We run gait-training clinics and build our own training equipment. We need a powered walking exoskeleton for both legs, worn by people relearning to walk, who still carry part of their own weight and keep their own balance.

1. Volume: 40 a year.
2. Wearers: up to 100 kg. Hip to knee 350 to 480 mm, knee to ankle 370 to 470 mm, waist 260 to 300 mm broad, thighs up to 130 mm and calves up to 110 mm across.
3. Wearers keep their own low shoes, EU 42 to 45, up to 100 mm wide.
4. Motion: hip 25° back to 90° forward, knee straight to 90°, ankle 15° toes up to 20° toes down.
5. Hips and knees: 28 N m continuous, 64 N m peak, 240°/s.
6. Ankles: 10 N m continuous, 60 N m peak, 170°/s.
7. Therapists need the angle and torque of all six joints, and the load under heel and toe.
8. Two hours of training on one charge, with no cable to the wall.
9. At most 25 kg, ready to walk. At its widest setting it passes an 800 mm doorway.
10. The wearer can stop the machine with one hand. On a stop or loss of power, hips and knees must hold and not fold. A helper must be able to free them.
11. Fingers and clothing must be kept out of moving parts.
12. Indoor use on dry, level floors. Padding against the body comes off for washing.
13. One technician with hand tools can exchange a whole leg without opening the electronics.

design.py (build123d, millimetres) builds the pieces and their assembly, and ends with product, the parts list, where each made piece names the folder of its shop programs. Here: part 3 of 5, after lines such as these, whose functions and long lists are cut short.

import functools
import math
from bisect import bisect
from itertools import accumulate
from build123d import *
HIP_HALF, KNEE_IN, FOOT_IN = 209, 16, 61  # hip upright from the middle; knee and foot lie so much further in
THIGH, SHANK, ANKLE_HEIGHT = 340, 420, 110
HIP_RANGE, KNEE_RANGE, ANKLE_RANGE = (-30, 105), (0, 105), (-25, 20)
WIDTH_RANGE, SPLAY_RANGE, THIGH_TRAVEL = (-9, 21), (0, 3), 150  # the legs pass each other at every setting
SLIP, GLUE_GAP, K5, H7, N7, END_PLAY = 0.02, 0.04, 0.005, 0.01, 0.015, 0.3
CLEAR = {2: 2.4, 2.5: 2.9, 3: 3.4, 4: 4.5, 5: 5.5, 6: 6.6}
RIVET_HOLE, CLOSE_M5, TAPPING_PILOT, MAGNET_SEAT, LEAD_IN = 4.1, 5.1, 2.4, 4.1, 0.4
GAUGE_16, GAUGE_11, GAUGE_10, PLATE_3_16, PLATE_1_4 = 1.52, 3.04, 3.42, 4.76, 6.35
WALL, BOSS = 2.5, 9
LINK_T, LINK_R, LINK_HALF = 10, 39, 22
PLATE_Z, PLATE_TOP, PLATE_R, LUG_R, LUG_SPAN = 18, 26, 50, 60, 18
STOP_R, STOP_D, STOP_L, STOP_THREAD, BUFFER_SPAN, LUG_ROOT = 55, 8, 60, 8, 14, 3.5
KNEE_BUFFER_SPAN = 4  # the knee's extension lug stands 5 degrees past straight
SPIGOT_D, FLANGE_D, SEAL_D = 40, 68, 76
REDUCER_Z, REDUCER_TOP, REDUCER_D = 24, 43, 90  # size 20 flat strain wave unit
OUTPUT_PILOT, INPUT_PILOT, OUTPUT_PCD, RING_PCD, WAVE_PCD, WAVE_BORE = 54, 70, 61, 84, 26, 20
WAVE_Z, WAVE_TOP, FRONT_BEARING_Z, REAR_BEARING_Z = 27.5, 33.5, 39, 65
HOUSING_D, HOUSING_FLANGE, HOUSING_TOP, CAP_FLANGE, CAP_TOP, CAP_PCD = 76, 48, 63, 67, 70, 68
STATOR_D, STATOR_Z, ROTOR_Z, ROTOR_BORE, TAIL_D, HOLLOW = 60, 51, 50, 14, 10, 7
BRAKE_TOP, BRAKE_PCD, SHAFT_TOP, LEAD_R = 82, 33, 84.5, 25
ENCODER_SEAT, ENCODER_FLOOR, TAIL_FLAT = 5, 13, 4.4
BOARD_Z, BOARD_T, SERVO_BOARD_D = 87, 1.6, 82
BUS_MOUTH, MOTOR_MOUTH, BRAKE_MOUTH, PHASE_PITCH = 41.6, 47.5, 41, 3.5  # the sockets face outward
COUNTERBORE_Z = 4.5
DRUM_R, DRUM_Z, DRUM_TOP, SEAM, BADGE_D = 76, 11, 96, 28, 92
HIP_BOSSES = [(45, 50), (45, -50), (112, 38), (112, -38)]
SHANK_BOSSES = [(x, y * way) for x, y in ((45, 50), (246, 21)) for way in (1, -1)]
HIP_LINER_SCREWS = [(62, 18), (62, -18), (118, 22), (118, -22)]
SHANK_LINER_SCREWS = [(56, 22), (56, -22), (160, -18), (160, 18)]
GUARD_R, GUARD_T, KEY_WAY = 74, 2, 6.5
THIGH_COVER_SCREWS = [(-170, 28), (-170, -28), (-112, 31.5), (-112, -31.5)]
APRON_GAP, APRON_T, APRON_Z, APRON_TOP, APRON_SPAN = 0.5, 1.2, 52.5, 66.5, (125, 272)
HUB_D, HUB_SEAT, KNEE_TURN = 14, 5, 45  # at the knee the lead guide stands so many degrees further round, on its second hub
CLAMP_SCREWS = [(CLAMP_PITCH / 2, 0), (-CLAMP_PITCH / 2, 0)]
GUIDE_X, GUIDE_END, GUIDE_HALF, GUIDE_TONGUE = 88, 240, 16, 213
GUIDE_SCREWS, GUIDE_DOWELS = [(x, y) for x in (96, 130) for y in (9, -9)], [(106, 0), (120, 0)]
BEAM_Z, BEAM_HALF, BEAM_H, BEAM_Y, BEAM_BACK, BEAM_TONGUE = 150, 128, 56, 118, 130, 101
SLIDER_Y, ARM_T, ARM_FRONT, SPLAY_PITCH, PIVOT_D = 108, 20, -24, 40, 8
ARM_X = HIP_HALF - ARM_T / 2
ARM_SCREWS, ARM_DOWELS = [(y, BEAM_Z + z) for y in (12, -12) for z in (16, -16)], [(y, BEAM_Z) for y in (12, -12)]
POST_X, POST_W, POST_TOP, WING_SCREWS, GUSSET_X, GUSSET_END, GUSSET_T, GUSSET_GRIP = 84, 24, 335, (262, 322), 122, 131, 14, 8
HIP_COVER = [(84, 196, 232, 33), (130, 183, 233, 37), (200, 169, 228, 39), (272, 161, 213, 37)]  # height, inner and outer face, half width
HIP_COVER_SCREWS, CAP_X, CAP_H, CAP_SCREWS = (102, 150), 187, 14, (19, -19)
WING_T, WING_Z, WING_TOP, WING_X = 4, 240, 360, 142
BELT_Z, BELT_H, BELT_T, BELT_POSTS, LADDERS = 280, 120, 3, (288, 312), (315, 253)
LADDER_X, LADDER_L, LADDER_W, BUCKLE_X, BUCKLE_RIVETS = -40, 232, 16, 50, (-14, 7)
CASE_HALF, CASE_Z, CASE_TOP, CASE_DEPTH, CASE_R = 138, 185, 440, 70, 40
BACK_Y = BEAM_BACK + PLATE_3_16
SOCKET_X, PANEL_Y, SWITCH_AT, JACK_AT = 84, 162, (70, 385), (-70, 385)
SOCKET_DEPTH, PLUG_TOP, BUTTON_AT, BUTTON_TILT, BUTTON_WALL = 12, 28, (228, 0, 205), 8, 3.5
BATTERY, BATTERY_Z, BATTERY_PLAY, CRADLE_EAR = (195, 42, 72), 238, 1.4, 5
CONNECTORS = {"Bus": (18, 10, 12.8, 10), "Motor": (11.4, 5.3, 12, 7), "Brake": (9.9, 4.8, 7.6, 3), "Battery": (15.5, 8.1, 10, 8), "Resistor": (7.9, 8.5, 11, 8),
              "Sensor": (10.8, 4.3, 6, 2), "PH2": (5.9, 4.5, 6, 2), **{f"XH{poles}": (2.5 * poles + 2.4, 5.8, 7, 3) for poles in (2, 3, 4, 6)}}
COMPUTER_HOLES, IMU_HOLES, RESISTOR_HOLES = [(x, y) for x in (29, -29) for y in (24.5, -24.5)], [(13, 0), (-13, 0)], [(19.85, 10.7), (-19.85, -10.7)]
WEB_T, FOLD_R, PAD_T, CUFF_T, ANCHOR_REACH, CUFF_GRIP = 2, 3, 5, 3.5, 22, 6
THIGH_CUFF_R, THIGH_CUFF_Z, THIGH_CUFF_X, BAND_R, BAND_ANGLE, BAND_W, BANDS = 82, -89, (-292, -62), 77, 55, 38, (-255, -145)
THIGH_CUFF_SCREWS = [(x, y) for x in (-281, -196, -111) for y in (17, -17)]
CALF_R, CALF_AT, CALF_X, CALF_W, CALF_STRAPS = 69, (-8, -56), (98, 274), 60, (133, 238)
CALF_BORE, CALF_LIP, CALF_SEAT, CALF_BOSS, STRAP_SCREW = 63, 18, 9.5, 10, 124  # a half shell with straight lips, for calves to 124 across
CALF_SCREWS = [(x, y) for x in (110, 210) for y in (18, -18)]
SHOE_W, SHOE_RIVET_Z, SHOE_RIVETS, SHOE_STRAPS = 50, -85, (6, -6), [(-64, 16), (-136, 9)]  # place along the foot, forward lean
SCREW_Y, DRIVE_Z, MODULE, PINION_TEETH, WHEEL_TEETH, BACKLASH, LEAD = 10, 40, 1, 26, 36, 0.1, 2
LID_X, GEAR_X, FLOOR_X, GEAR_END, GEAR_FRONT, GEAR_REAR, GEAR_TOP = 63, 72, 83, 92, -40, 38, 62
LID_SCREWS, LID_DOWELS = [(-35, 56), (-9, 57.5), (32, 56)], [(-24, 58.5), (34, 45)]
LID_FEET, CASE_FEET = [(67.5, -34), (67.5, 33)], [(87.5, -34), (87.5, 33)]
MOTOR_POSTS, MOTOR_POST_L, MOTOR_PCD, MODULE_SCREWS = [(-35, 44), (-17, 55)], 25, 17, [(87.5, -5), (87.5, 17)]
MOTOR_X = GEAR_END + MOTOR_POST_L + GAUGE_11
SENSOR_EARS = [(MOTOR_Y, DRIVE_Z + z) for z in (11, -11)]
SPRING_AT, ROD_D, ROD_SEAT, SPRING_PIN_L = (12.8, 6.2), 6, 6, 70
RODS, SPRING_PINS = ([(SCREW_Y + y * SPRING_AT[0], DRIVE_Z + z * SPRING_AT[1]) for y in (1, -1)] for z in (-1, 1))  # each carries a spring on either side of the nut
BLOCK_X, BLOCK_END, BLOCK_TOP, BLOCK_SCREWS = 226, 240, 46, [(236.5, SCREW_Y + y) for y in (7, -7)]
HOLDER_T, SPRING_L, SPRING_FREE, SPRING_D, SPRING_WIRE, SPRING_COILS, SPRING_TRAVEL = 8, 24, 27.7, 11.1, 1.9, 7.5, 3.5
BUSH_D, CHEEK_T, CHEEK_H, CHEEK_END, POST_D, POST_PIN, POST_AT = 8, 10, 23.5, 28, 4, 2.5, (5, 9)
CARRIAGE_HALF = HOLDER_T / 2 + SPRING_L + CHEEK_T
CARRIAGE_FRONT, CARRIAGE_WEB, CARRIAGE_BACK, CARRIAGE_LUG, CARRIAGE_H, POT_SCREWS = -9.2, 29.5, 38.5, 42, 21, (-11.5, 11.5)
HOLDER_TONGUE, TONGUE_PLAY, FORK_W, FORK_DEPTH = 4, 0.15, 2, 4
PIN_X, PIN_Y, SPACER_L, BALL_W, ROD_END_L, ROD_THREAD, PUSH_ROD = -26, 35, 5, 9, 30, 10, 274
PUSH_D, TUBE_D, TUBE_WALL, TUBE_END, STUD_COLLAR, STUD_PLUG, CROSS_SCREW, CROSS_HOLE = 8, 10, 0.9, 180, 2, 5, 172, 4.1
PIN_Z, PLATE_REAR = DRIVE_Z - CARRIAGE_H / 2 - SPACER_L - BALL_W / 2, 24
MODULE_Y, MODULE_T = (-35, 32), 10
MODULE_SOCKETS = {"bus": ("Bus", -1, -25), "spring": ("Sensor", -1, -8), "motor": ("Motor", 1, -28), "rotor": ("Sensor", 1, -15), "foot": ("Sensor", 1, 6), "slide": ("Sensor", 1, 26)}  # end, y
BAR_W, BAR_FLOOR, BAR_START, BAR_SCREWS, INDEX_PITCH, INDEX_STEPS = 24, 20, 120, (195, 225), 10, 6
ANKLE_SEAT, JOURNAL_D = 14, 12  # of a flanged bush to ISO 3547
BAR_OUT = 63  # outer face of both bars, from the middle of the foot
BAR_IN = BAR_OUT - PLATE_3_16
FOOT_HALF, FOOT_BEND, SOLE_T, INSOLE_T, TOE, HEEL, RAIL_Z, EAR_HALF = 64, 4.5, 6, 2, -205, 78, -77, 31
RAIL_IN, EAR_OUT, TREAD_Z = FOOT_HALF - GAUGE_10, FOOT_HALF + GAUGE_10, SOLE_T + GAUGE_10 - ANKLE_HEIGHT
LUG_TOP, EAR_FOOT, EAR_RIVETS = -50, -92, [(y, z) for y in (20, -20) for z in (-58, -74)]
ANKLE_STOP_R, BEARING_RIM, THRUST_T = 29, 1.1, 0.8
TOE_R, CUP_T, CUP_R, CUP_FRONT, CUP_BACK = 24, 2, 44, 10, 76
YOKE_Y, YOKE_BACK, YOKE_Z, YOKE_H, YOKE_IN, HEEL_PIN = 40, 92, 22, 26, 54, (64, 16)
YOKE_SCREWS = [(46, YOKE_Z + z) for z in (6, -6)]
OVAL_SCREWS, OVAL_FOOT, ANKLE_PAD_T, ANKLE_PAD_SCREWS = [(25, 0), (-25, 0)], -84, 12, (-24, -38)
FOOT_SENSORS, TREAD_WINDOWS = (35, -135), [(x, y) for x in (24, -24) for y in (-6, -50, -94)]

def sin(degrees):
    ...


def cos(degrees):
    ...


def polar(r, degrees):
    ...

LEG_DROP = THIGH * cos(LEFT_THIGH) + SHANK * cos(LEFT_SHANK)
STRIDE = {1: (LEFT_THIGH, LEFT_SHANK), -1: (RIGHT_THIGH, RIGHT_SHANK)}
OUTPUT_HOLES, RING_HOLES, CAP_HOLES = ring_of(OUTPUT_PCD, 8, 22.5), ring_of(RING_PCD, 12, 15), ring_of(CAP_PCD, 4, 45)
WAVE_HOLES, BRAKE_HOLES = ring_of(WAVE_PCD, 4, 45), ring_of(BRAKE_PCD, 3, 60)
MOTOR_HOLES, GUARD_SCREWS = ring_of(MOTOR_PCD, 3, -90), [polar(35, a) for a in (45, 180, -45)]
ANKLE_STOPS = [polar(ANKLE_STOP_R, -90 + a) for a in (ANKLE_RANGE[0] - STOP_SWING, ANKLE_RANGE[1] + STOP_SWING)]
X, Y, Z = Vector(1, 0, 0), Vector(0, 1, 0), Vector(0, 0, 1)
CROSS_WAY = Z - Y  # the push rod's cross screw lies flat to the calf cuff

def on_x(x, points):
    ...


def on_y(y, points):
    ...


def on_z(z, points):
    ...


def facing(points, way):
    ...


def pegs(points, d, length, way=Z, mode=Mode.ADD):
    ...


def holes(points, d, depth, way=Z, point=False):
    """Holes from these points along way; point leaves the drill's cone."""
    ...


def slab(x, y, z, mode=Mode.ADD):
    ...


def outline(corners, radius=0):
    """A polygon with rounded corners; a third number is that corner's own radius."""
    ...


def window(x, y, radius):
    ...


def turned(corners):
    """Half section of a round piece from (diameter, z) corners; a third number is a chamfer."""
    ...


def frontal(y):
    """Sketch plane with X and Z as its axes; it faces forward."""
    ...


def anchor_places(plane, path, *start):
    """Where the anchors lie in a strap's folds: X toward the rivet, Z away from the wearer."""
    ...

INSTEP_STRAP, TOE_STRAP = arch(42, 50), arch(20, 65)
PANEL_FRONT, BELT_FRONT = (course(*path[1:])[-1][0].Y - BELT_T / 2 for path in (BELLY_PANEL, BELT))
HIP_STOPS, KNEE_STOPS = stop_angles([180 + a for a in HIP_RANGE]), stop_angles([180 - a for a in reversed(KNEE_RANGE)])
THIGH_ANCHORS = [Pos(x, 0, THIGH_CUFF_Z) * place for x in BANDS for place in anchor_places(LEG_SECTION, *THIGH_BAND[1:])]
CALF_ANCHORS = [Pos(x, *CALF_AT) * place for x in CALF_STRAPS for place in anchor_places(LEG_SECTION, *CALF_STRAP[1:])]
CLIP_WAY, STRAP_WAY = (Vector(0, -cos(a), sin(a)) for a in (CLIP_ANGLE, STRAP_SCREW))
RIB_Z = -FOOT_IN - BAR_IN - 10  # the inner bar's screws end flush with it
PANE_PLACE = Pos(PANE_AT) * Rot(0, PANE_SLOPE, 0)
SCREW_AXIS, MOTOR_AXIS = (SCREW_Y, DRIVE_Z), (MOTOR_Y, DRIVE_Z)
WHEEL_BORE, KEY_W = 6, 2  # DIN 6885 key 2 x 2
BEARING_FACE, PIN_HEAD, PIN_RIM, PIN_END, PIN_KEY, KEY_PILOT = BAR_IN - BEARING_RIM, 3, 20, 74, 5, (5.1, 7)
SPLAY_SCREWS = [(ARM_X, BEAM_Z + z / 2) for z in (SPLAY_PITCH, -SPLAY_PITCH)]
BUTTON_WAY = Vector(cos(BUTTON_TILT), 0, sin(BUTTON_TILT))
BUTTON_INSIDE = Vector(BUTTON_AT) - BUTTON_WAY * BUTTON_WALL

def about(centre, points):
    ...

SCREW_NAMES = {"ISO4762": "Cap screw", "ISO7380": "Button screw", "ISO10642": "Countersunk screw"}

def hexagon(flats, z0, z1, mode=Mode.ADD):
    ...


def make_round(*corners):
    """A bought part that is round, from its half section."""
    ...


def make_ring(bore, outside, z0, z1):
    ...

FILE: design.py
def make_binding_post():
    return make_round((0, -1.2), (8, -1.2), (9, 0), (4, 0), (4, 6.5), (3, 6.5), (3, 0), (0, 0))


@functools.cache
def make_standoff(d, length, stud):
    with BuildPart() as part:
        hexagon(d + 2.5, 0, length)
        pegs([(0, 0, 0)], d, stud, -Z)
        holes([(0, 0, length)], d, 6, -Z)
    return part.part


@functools.cache
def make_o_ring(bore, cord):
    with BuildPart() as part:
        Torus((bore + cord) / 2, cord / 2)
    return part.part


@functools.cache
def make_gland():
    with BuildPart() as part:
        hexagon(19, 0, 3.5)
        revolve(turned([(0, -8), (16, -8), (16, 0), (15.2, 0), (15.2, 5.5), (21.2, 5.5), (21.2, 20), (15.2, 25), (0, 25)]), Axis.Z)
        holes([(0, 0, -8)], 10, 40)
    return part.part


# ---------------------------------------------------------------- Bought units
@functools.cache
def make_reducer_ring():
    """Flexspline and outer ring of the cross roller bearing."""
    z, top = REDUCER_Z, REDUCER_TOP
    with BuildPart() as part:
        revolve(turned([(70, z), (REDUCER_D - SLIP, z, LEAD_IN), (REDUCER_D - SLIP, top, LEAD_IN), (76.2, top), (76.2, top - 1.2), (72, top - 1.2), (72, top), (INPUT_PILOT, top), (INPUT_PILOT, top - 1.4),
                        (48.8, top - 1.4), (48.8, z + 3), (50.4, z + 3), (50.4, top - 2), (70, top - 2), (70, z + 10.1), (74.2, z + 10.1), (74.2, z + 5.9), (70, z + 5.9)]), Axis.Z)
        holes(on_z(z, RING_HOLES), 3.5, top - z)
    return part.part


@functools.cache
def make_reducer_output():
    """Circular spline and inner ring."""
    z = REDUCER_Z
    with BuildPart() as part:
        revolve(turned([(OUTPUT_PILOT, z), (69.9, z), (69.9, z + 6), (74, z + 6), (74, z + 10), (69.9, z + 10), (69.9, z + 16), (50.6, z + 16), (50.6, z + 2.5), (OUTPUT_PILOT, z + 2.5)]), Axis.Z)
        holes(on_z(z, OUTPUT_HOLES), 4, 8)
    return part.part


@functools.cache
def make_wave_generator():
    with BuildPart() as part:
        add(make_ring(WAVE_BORE, 48.6, WAVE_Z, WAVE_TOP))
        holes(on_z(WAVE_Z, WAVE_HOLES), CLEAR[3], 10)
    return part.part


def make_stator():
    z = STATOR_Z
    return make_round((36, z), (39, z), (39, z - 3.5), (55, z - 3.5, 1), (55, z), (STATOR_D, z), (STATOR_D, z + 8), (55, z + 8), (55, z + 10.5, 1), (39, z + 10.5), (39, z + 8), (36, z + 8))


@functools.cache
def make_brake():
    z = CAP_TOP
    with BuildPart() as part:
        revolve(turned([(17, z), (39, z), (39, BRAKE_TOP), (15, BRAKE_TOP), (15, z + 5), (28, z + 5), (28, z + 3), (17, z + 3)]), Axis.Z)
        holes(on_z(z, BRAKE_HOLES), CLEAR[2.5], 15)
    return part.part


@functools.cache
def make_brake_disc():
    z = CAP_TOP
    with BuildPart() as part:
        revolve(turned([(TAIL_D, z), (14.6, z), (14.6, z + 3.1), (27.6, z + 3.1), (27.6, z + 4.9), (14.6, z + 4.9), (14.6, z + 8), (TAIL_D, z + 8)]), Axis.Z)
        slab((TAIL_FLAT + GLUE_GAP, 6), (-3, 3), (z, z + 8))
    return part.part


def make_lip_seal():
    z = PLATE_Z + 1
    return make_round((FLANGE_D + 1.5, z), (SEAL_D + 0.2, z), (SEAL_D + 0.2, z + 4), (SEAL_D - 2, z + 4), (SEAL_D - 2, z + 1.2), (FLANGE_D + 3, z + 1.2), (FLANGE_D + 1.5, z + 3.6), (FLANGE_D - 0.3, z + 3.2))


KEY_X, KEY_L, SCREW_START = GEAR_X + 0.5, 10, LID_X - 6


@functools.cache
def make_ball_screw():
    """The thrust bearings lie between its collar and the lock nut."""
    with BuildPart() as part:
        revolve(turned([(0, SCREW_START), (6 - K5, SCREW_START, LEAD_IN), (6 - K5, GEAR_END), (9.5, GEAR_END), (9.5, GEAR_END + 2), (8, GEAR_END + 2), (8, BLOCK_X - 1),
                        (5.4, BLOCK_X - 1), (5.4, BLOCK_X), (4 + K5, BLOCK_X), (4 + K5, BLOCK_X + 5, LEAD_IN), (0, BLOCK_X + 5)]), Axis.Z)
        slab((1.8, 4), (-KEY_W / 2, KEY_W / 2), (KEY_X, KEY_X + KEY_L), Mode.SUBTRACT)
    return part.part


@functools.cache
def make_key():
    with BuildPart() as part:
        slab((1.8, 1.8 + KEY_W), (-KEY_W / 2, KEY_W / 2), (KEY_X, KEY_X + KEY_L))
    return part.part


def make_ball_nut():
    z = HOLDER_T / 2
    return make_round((8.1, -z), (14, -z), (14, z), (16, z), (16, z + 17), (8.1, z + 17))


@functools.cache
def make_ankle_motor():
    """With its encoder; the flange lies on z = 0."""
    with BuildPart() as part:
        revolve(turned([(4.1, -1.5), (10, -1.5), (10, 0), (22, 0), (22, 66), (19, 66), (19, 68), (22, 68), (22, 78), (0, 78), (0, 60), (10.2, 60), (10.2, 6), (4.1, 6)]), Axis.Z)
        holes(on_z(0, MOTOR_HOLES), 2, 4.5)
    return part.part


def make_ankle_rotor():
    return make_round((0, -14), (4, -14), (4, 6.1), (10, 6.1), (10, 59.9), (0, 59.9))


@functools.cache
def make_torsion_spring():
    """A helix cut from one piece, with a clamp hub at each end."""
    with BuildPart() as part:
        revolve(turned([(5, 0), (14, 0), (14, 7), (11, 7), (11, 8), (14, 8), (14, 10.5), (11, 10.5), (11, 11.5), (14, 11.5), (14, 14), (11, 14), (11, 15), (14, 15), (14, 22), (4, 22),
                        (4, 15), (6, 15), (6, 7), (5, 7)]), Axis.Z)
    return part.part


@functools.cache
def make_spring_encoder():
    with BuildPart() as part:
        with BuildSketch():
            SlotOverall(27, 6, rotation=90)
        extrude(amount=2)
        pegs([(0, 0, 0)], 16, 10)
        holes([(0, 0, 0)], 11.2, 7.5)
        holes([(0, z - DRIVE_Z, 0) for y, z in SENSOR_EARS], CLEAR[2], 2)
    return part.part


def module_mouth(name):
    kind, end, y = MODULE_SOCKETS[name]
    return Plane((GEAR_END if end > 0 else LID_X, y, 0), x_dir=Y, z_dir=X * end)


@functools.cache
def make_ankle_servo():
    """Has its sockets in its two ends, and lies on either face."""
    with BuildPart() as part:
        slab((LID_X, GEAR_END), MODULE_Y, (-MODULE_T / 2, MODULE_T / 2))
        holes(on_z(-MODULE_T / 2, MODULE_SCREWS), CLEAR[3], MODULE_T)
        for name, (kind, end, y) in MODULE_SOCKETS.items():
            wide, thick, long, out = CONNECTORS[kind]
            extrude(module_mouth(name) * nose(wide, thick), 2 - long, mode=Mode.SUBTRACT)
    return part.part


@functools.cache
def make_potentiometer():
    with BuildPart() as part:
        slab((POT_SCREWS[0] - 2.3, POT_SCREWS[1] + 2.3), (-4, 4), (0, 4))
        slab((-7, 7), (-1.1, 1.1), (0, 2), Mode.SUBTRACT)  # the wiper runs here
        holes([(x, 0, 0) for x in POT_SCREWS], CLEAR[2], 4)
    return part.part


@functools.cache
def make_wiper():
    with BuildPart() as part:
        slab((-2, 2), (-1.05, 1.05), (0, 1.95))
        Box(FORK_W - SLIP, 2.1, 3.5, align=(Align.CENTER, Align.CENTER, Align.MAX))  # lever
    return part.part


@functools.cache
def make_rod_end():
    """The ball's middle is the origin, the shank runs along +X."""
    with BuildPart() as part:
        Cylinder(10, 6.75)
        pegs([(9, 0, 0)], 6.75, 6, X)
        pegs([(14, 0, 0)], 11, ROD_END_L - 14, X)
        Sphere(6.4, mode=Mode.SUBTRACT)
        holes([(ROD_END_L, 0, 0)], 6, ROD_THREAD + 2, -X)
    return part.part


@functools.cache
def make_rod_ball():
    with BuildPart() as part:
        Sphere(6.35)
        Cylinder(7, BALL_W, mode=Mode.INTERSECT)
        Cylinder(3, BALL_W, mode=Mode.SUBTRACT)
    return part.part


def make_ankle_bush():
    bore, outside = JOURNAL_D + 0.04, ANKLE_SEAT + 0.04
    return make_round((bore, -1), (PIN_RIM, -1), (PIN_RIM, 0), (outside, 0), (outside, 4, LEAD_IN), (bore, 4))


@functools.cache
def make_foot_sensor():
    with BuildPart() as part:
        pegs([(0, 0, 0)], 18, 0.4)
        slab((0, 56), (-3.5, 3.5), (0, 0.4))
    return part.part


@functools.cache
def make_battery():
    long, deep, high = BATTERY
    with BuildPart() as part:
        extrude(frontal(BACK_Y) * window((-long / 2, long / 2), (BATTERY_Z - high / 2, BATTERY_Z + high / 2), 6), -deep)
    return part.part


@functools.cache
def make_computer():
    with BuildPart() as part:
        extrude(window((-32.5, 52.5), (-28, 28), 3), BOARD_T)
        slab((-20, 12), (-15, 15), (0, 14))
        slab((34, 52.5), (-26, 26), (0, 16))
        holes(on_z(0, COMPUTER_HOLES), 2.8, BOARD_T)
    return part.part


@functools.cache
def make_inertial_unit():
    with BuildPart() as part:
        extrude(window((-17, 17), (-12, 12), 3), 3)
        slab((-9, 9), (-12, 12), (0, 10))
        holes(on_z(0, IMU_HOLES), CLEAR[3], 3)
    return part.part


@functools.cache
def make_brake_resistor():
    with BuildPart() as part:
        slab((-25, 25), (-14.5, 14.5), (0, 3))
        slab((-25, 25), (-7, 7), (0, 16))
        pegs([(-33, 0, 9)], 2, 66, X)
        holes([(x, -y, 0) for x, y in RESISTOR_HOLES], CLEAR[3], 3)
    return part.part


def make_stop_button():
    return make_round((0, -30), (16, -30), (16, 0), (20, 0), (20, 6), (12, 6), (12, 11), (30, 11), (30, 17, 3), (0, 17))


def make_power_button():
    return make_round((0, -26), (16, -26), (16, 0), (18, 0), (18, 2, 1), (12.5, 2), (12.5, 1.5), (12, 1.5), (12, 2.5), (0, 2.5))


@functools.cache
def make_leg_socket():
    """Fitted from inside the case, whose outer face is z = 0."""
    with BuildPart() as part:
        revolve(turned([(0, -SOCKET_DEPTH), (16, -SOCKET_DEPTH), (16, -WALL - 3), (26, -WALL - 3), (26, -WALL), (20, -WALL), (20, 11, 0.6), (0, 11)]), Axis.Z)
        holes([(0, 0, 3)], 15, 8)
        slab((6.5, 8), (-4, 4), (3, 11))  # key
    return part.part


@functools.cache
def make_leg_plug():
    with BuildPart() as part:
        revolve(turned([(0, 3.5), (14.9, 3.5, 0.5), (14.9, 11), (20, 11), (20, 4), (25, 4, 0.6), (25, 16, 0.6), (19, 16), (19, PLUG_TOP - 5), (13, PLUG_TOP), (0, PLUG_TOP)]), Axis.Z)
        slab((6.4, 8), (-4.5, 4.5), (3, 11), Mode.SUBTRACT)
    return part.part


def make_charge_socket():
    return make_round((0, -13), (6.5, -13), (6.5, -8), (8, -8), (8, 0), (10, 0), (10, 2), (5.6, 2), (5.6, -7), (0, -7))


def nose(wide, thick, wall=0.8):
    """Section of a plug inside its socket, keyed by two cut corners."""
    x, y, key = wide / 2 - wall, thick / 2 - wall, thick / 6
    return outline([(x, y), (-x, y), (-x, key - y), (key - x, -y), (x - key, -y), (x, key - y)])


@functools.cache
def make_socket(kind):
    """The mouth is z = 0."""
    wide, thick, long, out = CONNECTORS[kind]
    with BuildPart() as part:
        slab((-wide / 2, wide / 2), (-thick / 2, thick / 2), (-long, 0))
        extrude(nose(wide, thick), 2 - long, mode=Mode.SUBTRACT)
    return part.part


@functools.cache
def make_plug(kind):
    wide, thick, long, out = CONNECTORS[kind]
    with BuildPart() as part:
        extrude(window((-wide / 2, wide / 2), (0.3 - thick / 2, thick / 2 - 0.3), 0.6), out)
        extrude(nose(wide, thick, 0.78), 2.5 - long)
    return part.part


@functools.cache
def make_ladder_strap():
    with BuildPart() as part:
        extrude(window((-9, LADDER_L - 9), (-LADDER_W / 2, LADDER_W / 2), 7), BELT_T)
        for x in range(22, LADDER_L - 30, 8):
            slab((x, x + 3), (-5.5, 5.5), (BELT_T - 1, BELT_T), Mode.SUBTRACT)
        holes([(0, 0, 0)], RIVET_HOLE, BELT_T)
    return part.part


@functools.cache
def make_buckle():
    roof = BELT_FRONT - PANEL_FRONT + BELT_T + 0.3
    with BuildPart() as part:
        extrude(window((-20, 20), (-14, 14), 5), roof + 5)
        fillet(part.edges().group_by(Axis.Z)[-1], 3)
        slab((-20, 20), (-LADDER_W / 2 - 0.5, LADDER_W / 2 + 0.5), (BELT_T, roof), Mode.SUBTRACT)
        holes([(x, 0, 0) for x in BUCKLE_RIVETS], RIVET_HOLE, BELT_T)
        holes([(x, 0, BELT_T) for x in BUCKLE_RIVETS], 7.5, 20)
    return part.part


# ---------------------------------------------------------------- Where each copy goes, in the order of assembly
PLACES, BODIES, JOINS, ORDER, STANDARD = {}, {"pelvis": []}, [], [], {}
JOINTS, COUPLES, LOOPS, DRIVES, STOPS, SPRINGS, CABLES = [], [], [], [], [], [], []
HANDS = {1: "left", -1: "right"}


class Frame:
    """A link's coordinates on one body; on the right side the second (leg) or first (pelvis, foot) axis is turned round."""

    def __init__(self, place, body, flip=(1, 1, 1)):
        self.place, self.body, self.flip = place, body, flip

    def on(self, body):
        return Frame(self.place, body, self.flip)

    def local(self, v):
        return Vector(*(a * b for a, b in zip(v, self.flip)))

    def at(self, point=(0, 0, 0), way=Z, x_dir=None):
        x_dir = x_dir or (X if abs(way.X) < 0.9 else Y)
        return self.body, self.place * Plane(self.local(point), x_dir=self.local(x_dir - way * x_dir.dot(way)), z_dir=self.local(way)).location

    def all(self, points, way=Z):
        return [self.at(p, way) for p in points]

    def moved(self, place):
        """A place that was worked out for the left side."""
        plane = Plane(place)
        return self.at(plane.origin, plane.z_dir, plane.x_dir)

    def shifted(self, x=0, z=0):
        """A place that is the same on both sides."""
        return self.body, self.place * Pos(x, 0, z)

    @property
    def home(self):
        return self.body, self.place

    def point(self, p):
        return (self.place * Pos(self.local(p))).position

    def way(self, v):
        return self.point(v) - self.place.position


def copy(piece, spot):
    PLACES.setdefault(piece, []).append(spot[1])
    name = f"{piece}-{len(PLACES[piece])}"
    BODIES.setdefault(spot[0], []).append(name)
    return name


def put(steps, names, way, travel=60, **how):
    steps.append({"put": names, **({"from": [round(v, 5) for v in way], "travel": travel} if way else {}), **how})
    return names[0]


def fit(steps, piece, spots, way=None, travel=60, joins=(), **how):
    """Puts copies of a piece in one step, and gives the first one's name. They come from way, or along their own Z."""
    names = [copy(piece, spot) for spot in (spots if isinstance(spots, list) else [spots])]
    JOINS.extend([name, other, kind] for name in names for other, kind in joins)
    if way is None and steps and not how:
        way = Plane(PLACES[piece][-1]).z_dir
    return put(steps, names, way, travel, **how)


def screws(steps, standard, d, length, spots, brought=None, sunk=18):
    """Set with medium thread locker. brought: the way from which screws come to their holes between two walls."""
    name = f"{SCREW_NAMES[standard]} M{d}x{length}"
    STANDARD[name] = f"{standard} M{d}x{length}"
    if brought:
        return fit(steps, name, spots, path=[list(Plane(spots[0][1]).z_dir * (length + sunk)), list(brought)])
    return fit(steps, name, spots, travel=length + 3)


def rivets(steps, grip, spots, over=()):
    for spot in spots:
        fit(steps, f"Rivet 4x{grip}", spot, travel=grip + 4, joins=[(piece, "stake") for piece in over])


def inserts(steps, host, spots):
    fit(steps, "Insert M3", spots, travel=10, joins=[(host, "press")])  # knurled, and melted in


def strap(steps, piece, spot, anchors):
    fit(steps, piece, spot, joins=[(anchor, "tie") for anchor in anchors], in_place="threaded")  # closed by hook and loop


def pad(steps, piece, spot, way, travel, host):
    fit(steps, piece, spot, way, travel, [(host, "glue")])  # lies on hook-and-loop tape, and peels off for washing and to free the screws


def bearing(steps, size, spot, turning, way, housing=None, shaft=None):
    """Both rings in one step, pressed into a housing or onto a shaft, never both; gives the outer ring's name."""
    outer, inner = copy(f"Bearing {size} outer", spot), copy(f"Bearing {size} inner", (turning, spot[1]))
    JOINS.append([outer, housing, "press"] if housing else [inner, shaft, "press"])
    return put(steps, [outer, inner], way, 50)


def group(steps, name):
    steps.append({"group": name, "steps": []})
    return steps[-1]["steps"]


def hinge(name, on, moves, at, axis, **more):
    JOINTS.append({"name": name, "type": "hinge", "on": on, "moves": moves, "at": list(at), "axis": list(axis), **more})


def slide(name, on, moves, at, axis, limits, ends=None, **more):
    JOINTS.append({"name": name, "type": "slide", "on": on, "moves": moves, "at": list(at), "axis": list(axis), "range": list(limits), **more})
    STOPS.extend({"joint": name, "at": end, "between": ends} for end in limits if ends)


def cable(d, *stretches, headings=None):
    """Each stretch is a frame and the places on it; the cable runs smoothly through them, and straight at its ends unless it has headings."""
    spots = [(frame.body, frame.point(p)) for frame, *points in stretches for p in points]
    ways = [(b[1] - a[1]).normalized() for a, b in zip(spots, spots[1:])]
    ways = headings or [ways[0], ways[0], *((a + b).normalized() for a, b in zip(ways[1:-2], ways[2:-1])), ways[-1], ways[-1]]
    CABLES.append({"d": d, "finish": "black rubber", "through": [[body, [round(v, 2) for v in p], [round(v, 3) for v in way]] for (body, p), way in zip(spots, ways)]})


def board(steps, piece, spot, way, screwed, sockets):
    """Solders the sockets, listed as (kind, spot), to a board and screws it down; gives them with their names."""
    aside = group(steps, name := f"{spot[0]} board")
    bare = fit(aside, piece, spot)
    mates = [(kind, mouth, fit(aside, kind + " socket", mouth, Plane(spot[1]).z_dir, 15, [(bare, "solder")])) for kind, mouth in sockets]
    put(steps, ["@" + name], way)
    screws(steps, "ISO7380", 3, 6, screwed)
    return mates


def plugs(steps, mates):
    for kind, mouth, mate in mates:
        fit(steps, kind + " plug", mouth, travel=CONNECTORS[kind][2] - 2, joins=[(mate, "press")])  # held by its latch or its contacts' springs


def from_pose(limits, now):
    return [round(v - now, 1) for v in limits]


SERVO_SOCKETS = [("Bus", BUS_MOUTH, Y), ("Bus", BUS_MOUTH, -Y), ("Motor", MOTOR_MOUTH, X), ("Brake", BRAKE_MOUTH, -X)]
BUS_Z, BUS_END = BOARD_Z - CONNECTORS["Bus"][1] / 2, BUS_MOUTH + CONNECTORS["Bus"][3]


def motor_leads(frame):
    """Three phases and the thermistor come up through the motor cap; the brake has its own lead."""
    x, z = MOTOR_MOUTH + CONNECTORS["Motor"][3], BOARD_Z - CONNECTORS["Motor"][1] / 2
    for k in (-1, 0, 1):
        near, far = 1.6 * k, PHASE_PITCH * k
        cable(1.5, (frame, (LEAD_R + 0.6, near, STATOR_Z + 10.5), (LEAD_R + 0.6, near, 67.2), (31, near * 1.3, 73), (x + 1.5, far, z - 10), (x + 6.5, far, z - 5), (x + 1.5, far, z), (x, far, z)))
    x, z = -BRAKE_MOUTH - CONNECTORS["Brake"][3], BOARD_Z - CONNECTORS["Brake"][1] / 2
    turn = lambda y: [(x - 2, y, z - 10), (x - 7, y, z - 5), (x - 2, y, z), (x, y, z)]
    cable(1.5, (frame, (-19.5, 2, z - 10), (-24, 2, z - 10), *turn(2)))
    cable(1, (frame, (LEAD_R - 1.6, 0, STATOR_Z + 10.5), (LEAD_R - 1.6, 0, 68), *[(*polar(23.4, -a), 73) for a in (20, 60, 100, 140)], (-30, -3, z - 10), *turn(-2)))


def rotary_drive(steps, joint, upper, lower, plate, axis, limits, stops, buffer="Stop buffer", span=BUFFER_SPAN):
    """Builds a hip or knee drive on its link plate, and gives its two bus sockets."""
    rotor, out, inward = lower.on(joint + " rotor"), lower.way(Z), lower.way(-Z)
    housing = fit(steps, "Motor housing", lower.home)
    stator = fit(steps, "Stator", lower.home, out, joins=[(housing, "glue")])
    spindle = group(steps, rotor.body)
    shaft = fit(spindle, "Rotor shaft", rotor.home)
    JOINS.append([bearing(spindle, 6802, lower.at((0, 0, FRONT_BEARING_Z)), rotor.body, out, shaft=shaft), housing, "glue"])
    put(steps, ["@" + rotor.body], inward)
    magnets = fit(steps, "Rotor", rotor.home, out, joins=[(shaft, "glue")])
    cap = fit(steps, "Motor cap", lower.home, out)
    fit(steps, "Lead bush", lower.at((LEAD_R, 0, CAP_FLANGE)), travel=10, joins=[(cap, "glue")])
    fit(steps, "Standoff M3x20", lower.all(on_z(CAP_FLANGE, CAP_HOLES)))
    bearing(steps, 6801, lower.at((0, 0, REAR_BEARING_Z)), rotor.body, out, shaft=shaft)
    disc = copy("Brake disc", rotor.home)
    put(steps, [copy("Brake", lower.home), disc], out)
    JOINS.append([disc, shaft, "glue"])
    screws(steps, "ISO4762", 2.5, 16, lower.all(on_z(BRAKE_TOP, BRAKE_HOLES)))
    fit(steps, "Encoder ring", rotor.home, out, joins=[(shaft, "glue")])
    fit(steps, "O ring", lower.at((0, 0, REDUCER_TOP - 0.6)), inward)
    ring, wave = copy("Reducer ring", lower.home), copy("Wave generator", rotor.home)
    put(steps, [ring, copy("Reducer output", upper.home), wave], inward)
    screws(steps, "ISO4762", 3, 10, rotor.all(on_z(WAVE_Z, WAVE_HOLES), -Z))
    plate = fit(steps, plate, lower.home, inward)
    screws(steps, "ISO4762", 3, 30, lower.all(on_z(HOUSING_FLANGE, RING_HOLES)))
    for piece, angle in (("Stop buffer", stops[0] - BUFFER_SPAN / 2), (buffer, stops[1] + span / 2)):
        fit(steps, piece, lower.at(x_dir=Vector(polar(1, angle))), inward, 12, [(plate, "glue")])
    fit(steps, "Lip seal", lower.home, inward, joins=[(plate, "press")])
    flange = fit(steps, "Output flange", upper.home, inward)
    stem = fit(steps, "Encoder shaft", upper.home, out, 90, [(flange, "glue")])
    fit(steps, "Magnet", upper.at((0, 0, SHAFT_TOP - 2)), joins=[(stem, "glue")])
    sockets = [(kind, lower.at(way * mouth + Z * (BOARD_Z - CONNECTORS[kind][1] / 2), way)) for kind, mouth, way in SERVO_SOCKETS]
    mates = board(steps, "Servo board", lower.at((0, 0, BOARD_Z + BOARD_T), -Z), out, lower.all(on_z(BOARD_Z + BOARD_T, CAP_HOLES)), sockets)
    plugs(steps, mates[2:])
    motor_leads(lower)
    hinge(joint, upper.body, lower.body, lower.point((0, 0, REDUCER_Z + 8)), axis, range=limits)
    hinge(rotor.body, lower.body, rotor.body, lower.point((0, 0, STATOR_Z)), axis)
    COUPLES.append({"follows": rotor.body, "drive": joint, "ratio": -161, "between": [wave, ring], "unit": True})  # the circular spline is the output
    DRIVES.append({"joint": joint, "by": [stator, magnets], "rated": 28, "peak": 64, "speed": 240, "brake": True})
    return mates[:2]


def close_shell(leg, piece, frame, bosses, pane=False, brought=None):
    steps = group(leg, name := f"{frame.body} shell")
    inserts(steps, cover := fit(steps, piece, frame.home), frame.all(on_z(SEAM, bosses), -Z))
    if pane:
        fit(steps, "Window pane", frame.moved(PANE_PLACE), travel=10, joins=[(cover, "glue")])
    put(leg, ["@" + name], frame.way(Z), 90)
    screws(leg, "ISO4762", 3, 8, frame.all(on_z(SEAM - 4, bosses[:2]), -Z))
    screws(leg, "ISO4762", 3, 8, frame.all(on_z(SEAM - 4, bosses[2:]), -Z), brought, SEAM)


def fit_lead_guide(leg, hand, link, turn=0):
    """With the lead snapped in, it slides under the servo board and drops onto the stop pin."""
    aside = Vector(polar(14, sum(APRON_SPAN) / 2 + turn))
    spot = link.body, link.place * Rot(0, 0, link.flip[1] * turn)
    fit(leg, f"Lead guide {hand}", spot, path=[list(link.way(move)) for move in (Z * 2 * HUB_SEAT, aside, Z * 50)])
    fit(leg, "Lead guide screw, thread lock", link.at((-STOP_R, 0, APRON_TOP)), travel=15)  # precoated, because it clamps nylon


def fit_guard(leg, piece, link):
    guard = fit(leg, piece, link.home, link.way(-Z), 20)
    screws(leg, "ISO7380", 3, 6, link.all(on_z(-GUARD_T, GUARD_SCREWS), -Z))
    return guard


def carriage_place(ankle, shorter=0):
    """How far down the shank the carriage stands with the toes so many degrees up, and the shank set so much shorter."""
    y, z = HEEL_PIN
    up, rear = z * cos(ankle) - y * sin(ankle), y * cos(ankle) + z * sin(ankle)
    heel = Vector(SHANK - shorter - up, rear, YOKE_IN - SPACER_L - BALL_W / 2 - FOOT_IN)
    return heel.X - math.sqrt((PUSH_ROD - shorter) ** 2 - (heel.Y - PIN_Y) ** 2 - (heel.Z - PIN_Z) ** 2) - PIN_X, heel


def ankle_drive(steps, hand, shank, carriage):
    """Gear case, ball screw, spring carriage and motor, as one unit; gives the sockets for the bus and the foot."""
    screw, pinion, holder = shank.on(hand + " ball screw"), shank.on(hand + " pinion"), carriage.on(hand + " nut holder")
    up, down, side = shank.way(-X), shank.way(X), shank.flip[1]
    along = lambda frame, x, axis: frame.at((x, *axis), X, -Y)
    case = fit(steps, f"Gear case {hand}", shank.home)
    fit(steps, "Dowel 3x14", shank.all(on_x(LID_X + 0.5, LID_DOWELS), X), up, joins=[(case, "press")])
    bearing(steps, 706, along(shank, GEAR_END - 6, SCREW_AXIS), screw.body, down, case)
    slider = group(steps, hand + " carriage")
    cradle = fit(slider, f"Carriage {hand}", carriage.home)
    for x in (-CARRIAGE_HALF, CARRIAGE_HALF):
        fit(slider, "Bush", carriage.all(on_x(x, RODS), X * math.copysign(1, x)), travel=12, joins=[(cradle, "press")])
    floating = group(slider, holder.body)
    plate = fit(floating, "Nut holder", holder.at((0, *SCREW_AXIS), X * side, Y))
    posts = [fit(floating, "Stop post", holder.all([(way * HOLDER_T / 2, SCREW_Y + k * POST_AT[0], DRIVE_Z + k * POST_AT[1]) for k in (1, -1)], X * way), travel=8, joins=[(plate, "press")])
             for way in (-1, 1)]
    put(slider, ["@" + holder.body], carriage.way(-Y))
    for way in (1, -1):
        for rod in RODS + SPRING_PINS:
            ends = [(way * x, *rod) for x in (HOLDER_T / 2 + SPRING_L, HOLDER_T / 2)]
            spring = fit(slider, "Series spring", carriage.at(ends[0], -X * way), carriage.way(Z * math.copysign(1, rod[1] - DRIVE_Z)), 30)
            SPRINGS.append({"copy": spring, "from": [carriage.body, list(carriage.point(ends[0]))], "to": [holder.body, list(carriage.point(ends[1]))]})
    fit(slider, "Carriage pin", carriage.all(on_x(-CARRIAGE_HALF, SPRING_PINS), X), travel=2 * CARRIAGE_HALF + 4, joins=[(cradle, "press")])
    slide(holder.body, carriage.body, holder.body, carriage.point((0, *SCREW_AXIS)), down, (-SPRING_TRAVEL, SPRING_TRAVEL))
    STOPS.extend({"joint": holder.body, "at": way * SPRING_TRAVEL, "between": [post, cradle]} for way, post in zip((-1, 1), posts))
    spindle, nut = copy("Ball screw", along(screw, 0, SCREW_AXIS)), copy("Ball nut", along(holder, 0, SCREW_AXIS))
    put(slider, [spindle, nut], down, 160)
    track, wiper = (copy(piece, frame.at((0, CARRIAGE_BACK, DRIVE_Z), Y)) for piece, frame in (("Potentiometer", carriage), ("Wiper", holder)))
    put(slider, [track, wiper], carriage.way(Y))
    screws(slider, "ISO4762", 2, 8, carriage.all([(x, CARRIAGE_BACK + 4, DRIVE_Z) for x in POT_SCREWS], Y))
    put(steps, [f"@{hand} carriage"], down)
    fit(steps, "Key", along(screw, 0, SCREW_AXIS), shank.way(-Y), 12)
    shaft = group(steps, pinion.body)
    gear = fit(shaft, "Pinion", pinion.at((0, *MOTOR_AXIS), X, Vector(0, *polar(1, 180 / PINION_TEETH))))
    for x, way in ((FLOOR_X, down), (GEAR_X - 5, up)):
        bearing(shaft, 685, along(shank, x, MOTOR_AXIS), pinion.body, way, shaft=gear)
    put(steps, ["@" + pinion.body], up)
    wheel = fit(steps, "Wheel", along(screw, 0, SCREW_AXIS), up)
    cover = group(steps, hand + " gear lid")
    lid = fit(cover, f"Gear lid {hand}", shank.home)
    bearing(cover, 706, along(shank, LID_X, SCREW_AXIS), screw.body, up, lid)
    put(steps, [f"@{hand} gear lid"], up)
    screws(steps, "ISO4762", 3, 16, shank.all(on_x(LID_X, LID_SCREWS), -X))
    fit(steps, "Screw locknut", screw.at((LID_X, *SCREW_AXIS), -X), travel=12)
    hub = copy("Spring encoder disc", pinion.at((LID_X, *MOTOR_AXIS), -X))
    put(steps, [copy("Spring encoder", shank.at((LID_X, *MOTOR_AXIS), -X)), hub], up, 20)
    JOINS.append([hub, gear, "glue"])
    screws(steps, "ISO4762", 2, 6, shank.all(on_x(LID_X - 2, SENSOR_EARS), -X))
    fit(steps, "Guide rod", shank.all(on_x(GEAR_END - ROD_SEAT, RODS), X), travel=160)
    bearing(steps, 684, along(shank, BLOCK_X, SCREW_AXIS), screw.body, down, shaft=spindle)
    fit(steps, "End block", shank.at((0, SCREW_Y, 0)), down)
    coupling = fit(steps, "Torsion spring", along(pinion, GEAR_END + 0.5, MOTOR_AXIS), travel=25, joins=[(gear, "clamp")])
    fit(steps, "Standoff M3x25", shank.all(on_x(GEAR_END, MOTOR_POSTS), X), travel=12)
    drive = group(steps, hand + " ankle motor")
    motor, rotor = (copy(piece, frame.at((MOTOR_X, *MOTOR_AXIS), X, Y * side)) for piece, frame in (("Ankle motor", shank), ("Ankle rotor", pinion)))
    put(drive, [motor, rotor], None)
    fit(drive, "Motor plate", shank.at((MOTOR_X - GAUGE_11 * (side > 0), *MOTOR_AXIS), X * side, Y), up)
    screws(drive, "ISO4762", 2, 6, shank.all(on_x(MOTOR_X - GAUGE_11, about(MOTOR_AXIS, MOTOR_HOLES)), -X))
    put(steps, [f"@{hand} ankle motor"], down, 20)
    JOINS.append([coupling, rotor, "clamp"])
    screws(steps, "ISO4762", 3, 8, shank.all(on_x(MOTOR_X, MOTOR_POSTS), X))
    body, place = shank.at((0, 0, GEAR_TOP + MODULE_T / 2), Z * side)
    servo = fit(steps, "Ankle servo", (body, place), shank.way(Z))
    screws(steps, "ISO7380", 3, 16, shank.all(on_z(GEAR_TOP + MODULE_T, MODULE_SCREWS)))
    mates = {name: (row[0], (body, place * module_mouth(name).location), servo) for name, row in MODULE_SOCKETS.items()}
    later = [mates.pop("bus"), mates.pop("foot")]
    plugs(steps, mates.values())
    hinge(screw.body, shank.body, screw.body, shank.point((FLOOR_X, *SCREW_AXIS)), down)
    hinge(pinion.body, shank.body, pinion.body, shank.point((FLOOR_X, *MOTOR_AXIS)), down)
    COUPLES.append({"follows": screw.body, "drive": carriage.body, "ratio": -360 / LEAD, "between": [spindle, nut], "unit": True})
    COUPLES.append({"follows": pinion.body, "drive": screw.body, "ratio": -WHEEL_TEETH / PINION_TEETH, "between": [gear, wheel]})
    DRIVES.append({"joint": hand + " ankle", "by": [motor, rotor], "rated": 10, "peak": 60, "speed": 170})  # 180 and 1000 N at the nut, less a tenth for friction, on a lever of 66
    return later

def build_foot(steps, hand, foot, ankle):
    """The foot plate between its two bars."""
    plate = fit(steps, "Foot plate", foot.home)
    fit(steps, "Sole", foot.shifted(z=-ANKLE_HEIGHT), -Z, joins=[(plate, "glue")])
    fit(steps, "Foot sensor", foot.all([(0, y, TREAD_Z) for y in FOOT_SENSORS]), travel=20, joins=[(plate, "glue")])
    fit(steps, "Insole", foot.shifted(z=TREAD_Z), travel=8, joins=[(plate, "glue")])
    for way in (1, -1):
        fit(steps, "Ankle ear", foot.shifted(x=FOOT_HALF if way > 0 else -EAR_OUT), X * way, 20)
        rivets(steps, 7, [(foot.body, foot.place * place) for place in facing(on_x(way * (RAIL_IN + 7), EAR_RIVETS[2:]), X * way)])
    fit(steps, "Heel cup", foot.home, Y, 80)
    for way in (1, -1):
        rivets(steps, 7 + CUP_T, foot.all(on_x(way * (RAIL_IN + 7), EAR_RIVETS[:2]), X * way))
    fit(steps, "Heel yoke", foot.home, Y)
    straps = [Pos(0, y, SHOE_RIVET_Z) * Rot(lean, 0, 0) for y, lean in SHOE_STRAPS]
    for piece, place, path in zip(("Instep strap", "Toe strap"), straps, (INSTEP_STRAP, TOE_STRAP)):
        loops = []
        for anchor in anchor_places(Plane.XZ, *path[1:]):
            loops.append(fit(steps, "Shoe anchor", foot.moved(place * anchor), -foot.way(Plane(place * anchor).z_dir), 15))
            rivets(steps, 5, [foot.moved(place * anchor * Pos(ANCHOR_REACH, side, GAUGE_10 + GAUGE_16 / 2)) for side in SHOE_RIVETS], (loops[-1], plate))
        strap(steps, piece, (foot.body, foot.place * place), loops)
    for way in (1, -1):
        screws(steps, "ISO4762", 5, 12, foot.all(on_x(way * FOOT_HALF, ANKLE_STOPS), -X * way))
        fit(steps, "Stop nut", foot.all(on_x(way * EAR_OUT, ANKLE_STOPS), X * way), travel=10)
    for way, piece in ((1, "Outer bar"), (-1, "Inner bar")):
        screws(steps, "ISO7380", 5, 12, foot.all(on_x(way * EAR_OUT, YOKE_SCREWS), X * way))
        strut, outward = group(steps, name := f"{hand} {piece.lower()}"), foot.way(X * way)
        bar = fit(strut, piece, ankle.at(way=Z * way))
        fit(strut, "Ankle bush", ankle.at((0, 0, way * BAR_IN), Z * way), -outward, 15, [(bar, "press")])
        pin = fit(strut, "Ankle pin", foot.at(way=X * way), -outward, 30)
        fit(strut, "Thrust washer", foot.at((way * (FOOT_HALF - THRUST_T), 0, 0), X * way), travel=15)
        if way > 0:
            fit(strut, "Magnet", foot.at((BEARING_FACE - PIN_HEAD, 0, 0), X), -outward, 10, [(pin, "glue")])
            sensor = fit(strut, "Ankle encoder", ankle.at((0, 0, BAR_IN - 9)), -outward, 10)
        fit(strut, "Ankle pad", ankle.at(way=Z * way), -outward, 20, [(sensor, "glue")] if way > 0 else [])
        screws(strut, "ISO4762", 3, 10, ankle.all([(x, 0, way * (BAR_IN - 6)) for x in ANKLE_PAD_SCREWS], -Z * way))
        if way > 0:
            fit(strut, "Ankle lead tie", ankle.at((-61, 0, BAR_OUT - 4.1), -Z * ankle.flip[1]), joins=[(bar, "tie")], in_place="tied")
        put(steps, ["@" + name], -outward, 30)
        fit(steps, "Ankle nut", foot.at((way * EAR_OUT, 0, 0), X * way), travel=12)  # with thread locker
        oval_cover = group(steps, name + " cover")
        cover = fit(oval_cover, "Ankle cover", (foot.body, foot.place * Plane(foot.local((way * EAR_OUT, 0, 0)), x_dir=Z.cross(outward), z_dir=outward).location))
        inserts(oval_cover, cover, foot.all(on_x(way * EAR_OUT, OVAL_SCREWS), -X * way))
        put(steps, [f"@{name} cover"], outward, 30)
        screws(steps, "ISO7380", 3, 8, foot.all(on_x(way * FOOT_HALF, OVAL_SCREWS), -X * way), -Y * 250)
        screws(steps, "ISO7380", 3, 10, foot.at((way * (EAR_OUT + 7), 0, OVAL_FOOT), X * way))


def cuff_anchors(steps, piece, frame, places):
    names = []
    for place in places:
        names.append(fit(steps, piece, frame.moved(place), travel=15))
        rivets(steps, CUFF_GRIP, [frame.moved(place * Pos(ANCHOR_REACH, 0, GAUGE_16 / 2))])
    return names


HIP_HEIGHT = ANKLE_HEIGHT + LEG_DROP
PELVIS = Frame(Pos(0, 0, HIP_HEIGHT), "pelvis")


def leg_frames(side):
    hand, (thigh_angle, shank_angle), leg = HANDS[side], STRIDE[side], (1, side, 1)
    slider = Frame(PELVIS.place, hand + " slider", (side, 1, 1))
    bracket = slider.on(hand + " hip bracket")
    upright = Frame(Plane((side * HIP_HALF, 0, HIP_HEIGHT), x_dir=-Z, z_dir=X * side).location, bracket.body, leg)
    thigh = Frame(upright.place * Rot(0, 0, -side * thigh_angle), hand + " thigh", leg)
    bar = Frame(thigh.place * Pos(THIGH, 0, -KNEE_IN), hand + " thigh bar", leg)
    shank = Frame(bar.place * Rot(0, 0, side * (thigh_angle - shank_angle)), hand + " shank", leg)
    ankle = Frame(shank.place * Pos(SHANK, 0, -FOOT_IN), shank.body, leg)
    foot = Frame(Pos(ankle.place.position), hand + " foot", (side, 1, 1))
    carriage = Frame(shank.place * Pos(carriage_place(-shank_angle)[0], 0, 0), hand + " carriage", leg)
    return slider, bracket, upright, thigh, bar, shank, ankle, foot, carriage


def build_leg(leg, side):
    """A whole leg, on the bench; gives the name of its pelvis arm."""
    hand, (thigh_angle, shank_angle), out, inward = HANDS[side], STRIDE[side], X * side, -X * side
    slider, bracket, upright, thigh, bar, shank, ankle, foot, carriage = leg_frames(side)
    arm = fit(leg, "Pelvis arm", bracket.at((ARM_X, 0, BEAM_Z), Z * side))
    fit(leg, "Dowel 8x20", bracket.at((ARM_X, SLIDER_Y - 12, BEAM_Z), Y), joins=[(arm, "press")])
    fit(leg, "Dowel 4x20", bracket.all(on_x(ARM_X, ARM_DOWELS), X), joins=[(arm, "press")])
    link = fit(leg, "Hip upright", upright.home)
    screws(leg, "ISO7380", 6, 25, bracket.all(on_x(HIP_HALF + LINK_T, ARM_SCREWS), X))
    fit(leg, "Stop pin", upright.at((-STOP_R, 0, 0)), joins=[(link, "press")])
    fit(leg, "Hip lead tie", upright.at((-85.5, 19, LINK_T / 2), -Z * side), joins=[(link, "tie")], in_place="tied")

    # Hip cover. The cap and its gland are part of the finished hip lead, which is let down through the cover, bus plug first
    steps, top = group(leg, hand + " hip cover"), HIP_COVER[-1][0]
    fit(steps, f"Hip cover {hand}", bracket.home)
    if side > 0:
        fit(steps, "Stop button", bracket.at(BUTTON_AT, BUTTON_WAY))
        fit(steps, "Panel nut", bracket.at(BUTTON_INSIDE, -BUTTON_WAY), path=[list(-BUTTON_WAY * 28), list(-Z * 150)])
    put(leg, [f"@{hand} hip cover"], Z, 120)
    screws(leg, "ISO7380", 3, 12, bracket.all([(HIP_HALF + LINK_T + 6, 0, z) for z in HIP_COVER_SCREWS], X))
    steps = group(leg, hand + " cover cap")
    fit(steps, "Cover cap", bracket.at((CAP_X, 0, top)))
    fit(steps, "Gland", bracket.at((CAP_X, 0, top + CAP_H)))
    fit(steps, "Gland nut", bracket.at((CAP_X, 0, top + CAP_H - WALL), -Z), travel=20)
    put(leg, [f"@{hand} cover cap"], Z)
    fit(leg, "Tapping screw", bracket.all([(CAP_X, y, top + 3) for y in CAP_SCREWS]))

    # Thigh
    steps = group(leg, thigh.body)
    mates = rotary_drive(steps, hand + " hip", upright, thigh, f"Thigh plate {hand}", -X, from_pose(HIP_RANGE, thigh_angle), HIP_STOPS)
    guide = fit(steps, "Thigh guide", thigh.home, inward)
    fit(steps, "Dowel 4x16", thigh.all(on_z(PLATE_TOP - 16, GUIDE_DOWELS)), joins=[(guide, "press")])
    screws(steps, "ISO4762", 5, 20, thigh.all(on_z(PLATE_TOP, GUIDE_SCREWS)))
    fit(steps, f"Hip liner {hand}", thigh.home, inward)
    screws(steps, "ISO4762", 3, 8, thigh.all(on_z(PLATE_Z - 3, HIP_LINER_SCREWS), -Z))
    put(leg, ["@" + thigh.body], out)
    screws(leg, "ISO4762", 4, 25, upright.all(on_z(COUNTERBORE_Z, OUTPUT_HOLES), -Z))
    fit_lead_guide(leg, hand, upright)
    plugs(leg, mates)
    close_shell(leg, "Hip shell", thigh, HIP_BOSSES)
    fit_guard(leg, "Hip guard", upright)
    link = fit(leg, "Thigh bar", bar.home, inward)
    fit(leg, "Stop pin", bar.at((-STOP_R, 0, 0)), joins=[(link, "press")])
    fit(leg, "Clamp plate", thigh.at((GUIDE_TONGUE, 0, -KNEE_IN), -Z))
    screws(leg, "ISO10642", 6, 20, thigh.all([(GUIDE_TONGUE + x, y, -KNEE_IN - PLATE_1_4) for x, y in CLAMP_SCREWS], -Z))
    slide(hand + " thigh length", thigh.body, bar.body, thigh.point((GUIDE_TONGUE, 0, LINK_T - KNEE_IN)), thigh.way(X), (0, THIGH_TRAVEL), [link, guide], holds_by=[link, guide])
    steps = group(leg, hand + " thigh cover")
    inserts(steps, fit(steps, "Thigh cover", bar.home), bar.all(on_z(LINK_T, THIGH_COVER_SCREWS), -Z))
    put(leg, [f"@{hand} thigh cover"], out)
    screws(leg, "ISO4762", 3, 10, bar.all(on_z(COUNTERBORE_Z, THIGH_COVER_SCREWS), -Z))

    # Shank
    steps = group(leg, shank.body)
    mates = rotary_drive(steps, hand + " knee", bar, shank, f"Shank plate {hand}", X, from_pose(KNEE_RANGE, thigh_angle - shank_angle), KNEE_STOPS, "Knee buffer", KNEE_BUFFER_SPAN)
    mates += ankle_drive(group(steps, hand + " ankle drive"), hand, shank, carriage)
    put(steps, [f"@{hand} ankle drive"], out)
    screws(steps, "ISO4762", 4, 12, shank.all(on_z(PLATE_Z + 4, LID_FEET + CASE_FEET), -Z))
    screws(steps, "ISO4762", 3, 25, shank.all(on_z(BLOCK_TOP, BLOCK_SCREWS)))
    fit(steps, f"Shank liner {hand}", shank.home, inward)
    screws(steps, "ISO4762", 3, 8, shank.all(on_z(PLATE_Z - 3, SHANK_LINER_SCREWS), -Z))
    put(leg, ["@" + shank.body], out)
    screws(leg, "ISO4762", 4, 25, bar.all(on_z(COUNTERBORE_Z, OUTPUT_HOLES), -Z))
    fit_lead_guide(leg, hand, bar, KNEE_TURN)

    # Push rod
    travel, heel = carriage_place(-shank_angle)
    rod, upper, lower, pin = shank.on(hand + " push rod"), shank.on(carriage.body), shank.on(foot.body), Vector(travel + PIN_X, PIN_Y, PIN_Z)
    line = (heel - pin).normalized()
    fit(leg, "Rod spacer", upper.at(pin + Z * BALL_W / 2), inward, 15)
    steps = group(leg, rod.body)
    cross = (CROSS_WAY - line * CROSS_WAY.dot(line)).normalized()
    tube = fit(steps, "Rod tube", rod.at(pin, line, cross))
    fit(steps, "Rod stud", rod.at(pin, line, cross), shank.way(-line), 20, [(tube, "weld")])
    fit(steps, "Push rod", rod.at(heel, -line, cross), shank.way(line), 100)
    screws(steps, "ISO7380", 4, 16, rod.at(pin + line * CROSS_SCREW + cross * TUBE_D / 2, cross))
    fit(steps, "Cross nut", rod.at(pin + line * CROSS_SCREW - cross * TUBE_D / 2, -cross), travel=10)
    for centre, toward, holder in ((pin, line, upper), (heel, -line, lower)):
        fit(steps, "Rod nut", rod.at(centre + toward * ROD_END_L, toward, Y), shank.way(-toward), 20)
        put(steps, [copy("Rod end", rod.at(centre, (Z - line * line.Z).normalized(), toward)), copy("Rod ball", holder.at(centre))], shank.way(-toward), 20)
    put(leg, ["@" + rod.body], inward, 25)
    screws(leg, "ISO7380", 6, 25, upper.at(pin - Z * BALL_W / 2, -Z))

    # Calf cuff and foot. The shank's length is set by the index holes in the bars and the push rod, 60 each way in steps of 10.
    steps = group(leg, hand + " calf cuff")
    cuff = fit(steps, f"Calf cuff {hand}", shank.home)
    strap_screws = lambda r: shank.all([Vector(x, *CALF_AT) + STRAP_WAY * r for x in CALF_STRAPS], -STRAP_WAY)
    inserts(steps, cuff, strap_screws(CALF_BORE))
    loops = cuff_anchors(steps, "Calf anchor", shank, CALF_ANCHORS)
    put(leg, [f"@{hand} calf cuff"], inward, 20)
    screws(leg, "ISO7380", 4, 16, shank.all(on_z(CALF_SEAT, CALF_SCREWS), -Z), shank.way(-Y * 100))
    build_foot(group(leg, foot.body), hand, foot, ankle)
    put(leg, ["@" + foot.body], shank.way(X), 160)
    screws(leg, "ISO7380", 5, 10, shank.all([(x, 0, BAR_FLOOR - PLATE_3_16) for x in BAR_SCREWS], -Z), shank.way(-Y * 100))
    screws(leg, "ISO7380", 5, 10, shank.all([(x, 0, RIB_Z) for x in BAR_SCREWS], -Z))
    fit(leg, "Rod spacer", lower.at(heel + Z * BALL_W / 2), -Z, 30)
    screws(leg, "ISO7380", 6, 25, lower.at(heel - Z * BALL_W / 2, -Z))
    plugs(leg, mates)
    close_shell(leg, "Shank shell", shank, SHANK_BOSSES, pane=True, brought=shank.way(-Y * 100))
    fit(leg, "Knee pad", bar.home, inward, 20, [(fit_guard(leg, "Knee guard", bar), "glue")])
    for x, loop in zip(CALF_STRAPS, loops):
        strap(leg, "Calf strap", shank.at((x, *CALF_AT), Z, X * side), [loop])
        fit(leg, "Strap clip", shank.at((x, *CALF_AT), CLIP_WAY), shank.way(-Y), 30, [(leg[-1]["put"][0], "sew")])
    fit(leg, "Strap washer", strap_screws(CALF_BORE - WEB_T), travel=10)
    screws(leg, "ISO7380", 3, 8, strap_screws(CALF_BORE - WEB_T - 0.8))
    pad(leg, "Calf pad", shank.at((sum(CALF_X) / 2, *CALF_AT), Z, X * side), shank.way(-X), 180, cuff)

    # Thigh cuff
    steps = group(leg, hand + " thigh cuff")
    cuff = fit(steps, f"Thigh cuff {hand}", bar.home)
    loops = cuff_anchors(steps, "Band anchor", bar, THIGH_ANCHORS)
    put(leg, [f"@{hand} thigh cuff"], inward, 20)
    screws(leg, "ISO7380", 4, 16, bar.all(on_z(-8, THIGH_CUFF_SCREWS), -Z), bar.way(-Y * 140))
    pad(leg, "Thigh pad", bar.at((-190, 0, THIGH_CUFF_Z), Z, X * side), bar.way(-X), 190, cuff)
    for x, ends in zip(BANDS, (loops[:2], loops[2:])):
        strap(leg, "Thigh band", bar.at((x, 0, THIGH_CUFF_Z), Z, X * side), ends)

    hinge(hand + " ankle", shank.body, foot.body, foot.place.position, -X, range=from_pose(ANKLE_RANGE, -shank_angle))
    slide(carriage.body, shank.body, carriage.body, carriage.point((0, *SCREW_AXIS)), shank.way(X), [round(carriage_place(a)[0] - travel, 1) for a in ANKLE_RANGE])
    JOINTS.append({"name": rod.body, "type": "ball", "on": carriage.body, "moves": rod.body, "at": list(shank.point(pin)), "axis": list(shank.way(line))})
    LOOPS.append({"between": [rod.body, foot.body], "at": list(shank.point(heel)), "axis": list(X), "type": "ball"})
    return arm


def build_side(side):
    """Width slide and waist wing, and the leg on its splay hinge."""
    hand, (slider, bracket, *_) = HANDS[side], leg_frames(side)
    plate = fit(ORDER, "Width slider", slider.at((0, SLIDER_Y + LINK_T / 2, 0), -Y * side), -Y)
    fit(ORDER, "Clamp plate", slider.on("pelvis").at((BEAM_TONGUE, SLIDER_Y, BEAM_Z), -Y))
    screws(ORDER, "ISO10642", 6, 20, slider.on("pelvis").all([(BEAM_TONGUE + x, SLIDER_Y - PLATE_1_4, BEAM_Z) for x, z in CLAMP_SCREWS], -Y))
    slide(hand + " width", "pelvis", slider.body, slider.point((BEAM_TONGUE, BEAM_Y, BEAM_Z)), X * side, WIDTH_RANGE, [plate, "Pelvis beam-1"], holds_by=[plate, "Pelvis beam-1"])
    wing = fit(ORDER, f"Waist wing {hand}", slider.home, -Y, 200)
    screws(ORDER, "ISO10642", 4, 12, slider.all([(POST_X, SLIDER_Y - WING_T, z) for z in WING_SCREWS], -Y))
    screws(ORDER, "ISO7380", 4, 16, slider.all([(GUSSET_X, SLIDER_Y - GUSSET_GRIP, z) for z in WING_SCREWS], -Y), Z * 250)
    pad(ORDER, "Wing pad", slider.at((0, 0, 298), Z * side), Z, 120, wing)
    arm = build_leg(group(ORDER, hand + " leg"), side)
    put(ORDER, [f"@{hand} leg"], None, path=[list(-Y * 12), list(X * side * 200)])
    fit(ORDER, "Washer M8", bracket.all(on_y(BEAM_Y, SPLAY_SCREWS), Y))
    screws(ORDER, "ISO4762", 8, 25, bracket.all(on_y(BEAM_Y + 1.6, SPLAY_SCREWS), Y))
    hinge(hand + " splay", slider.body, bracket.body, bracket.point((ARM_X, SLIDER_Y, BEAM_Z)), -Y * side, range=list(SPLAY_RANGE), holds_by=[arm, plate])
    STOPS.extend({"joint": hand + " splay", "at": end, "between": [bolt, plate]} for end, bolt in zip(SPLAY_RANGE, reversed(ORDER[-1]["put"])))
    fit(ORDER, "Leg plug", PELVIS.at((side * SOCKET_X, PANEL_Y, CASE_TOP)), travel=15)
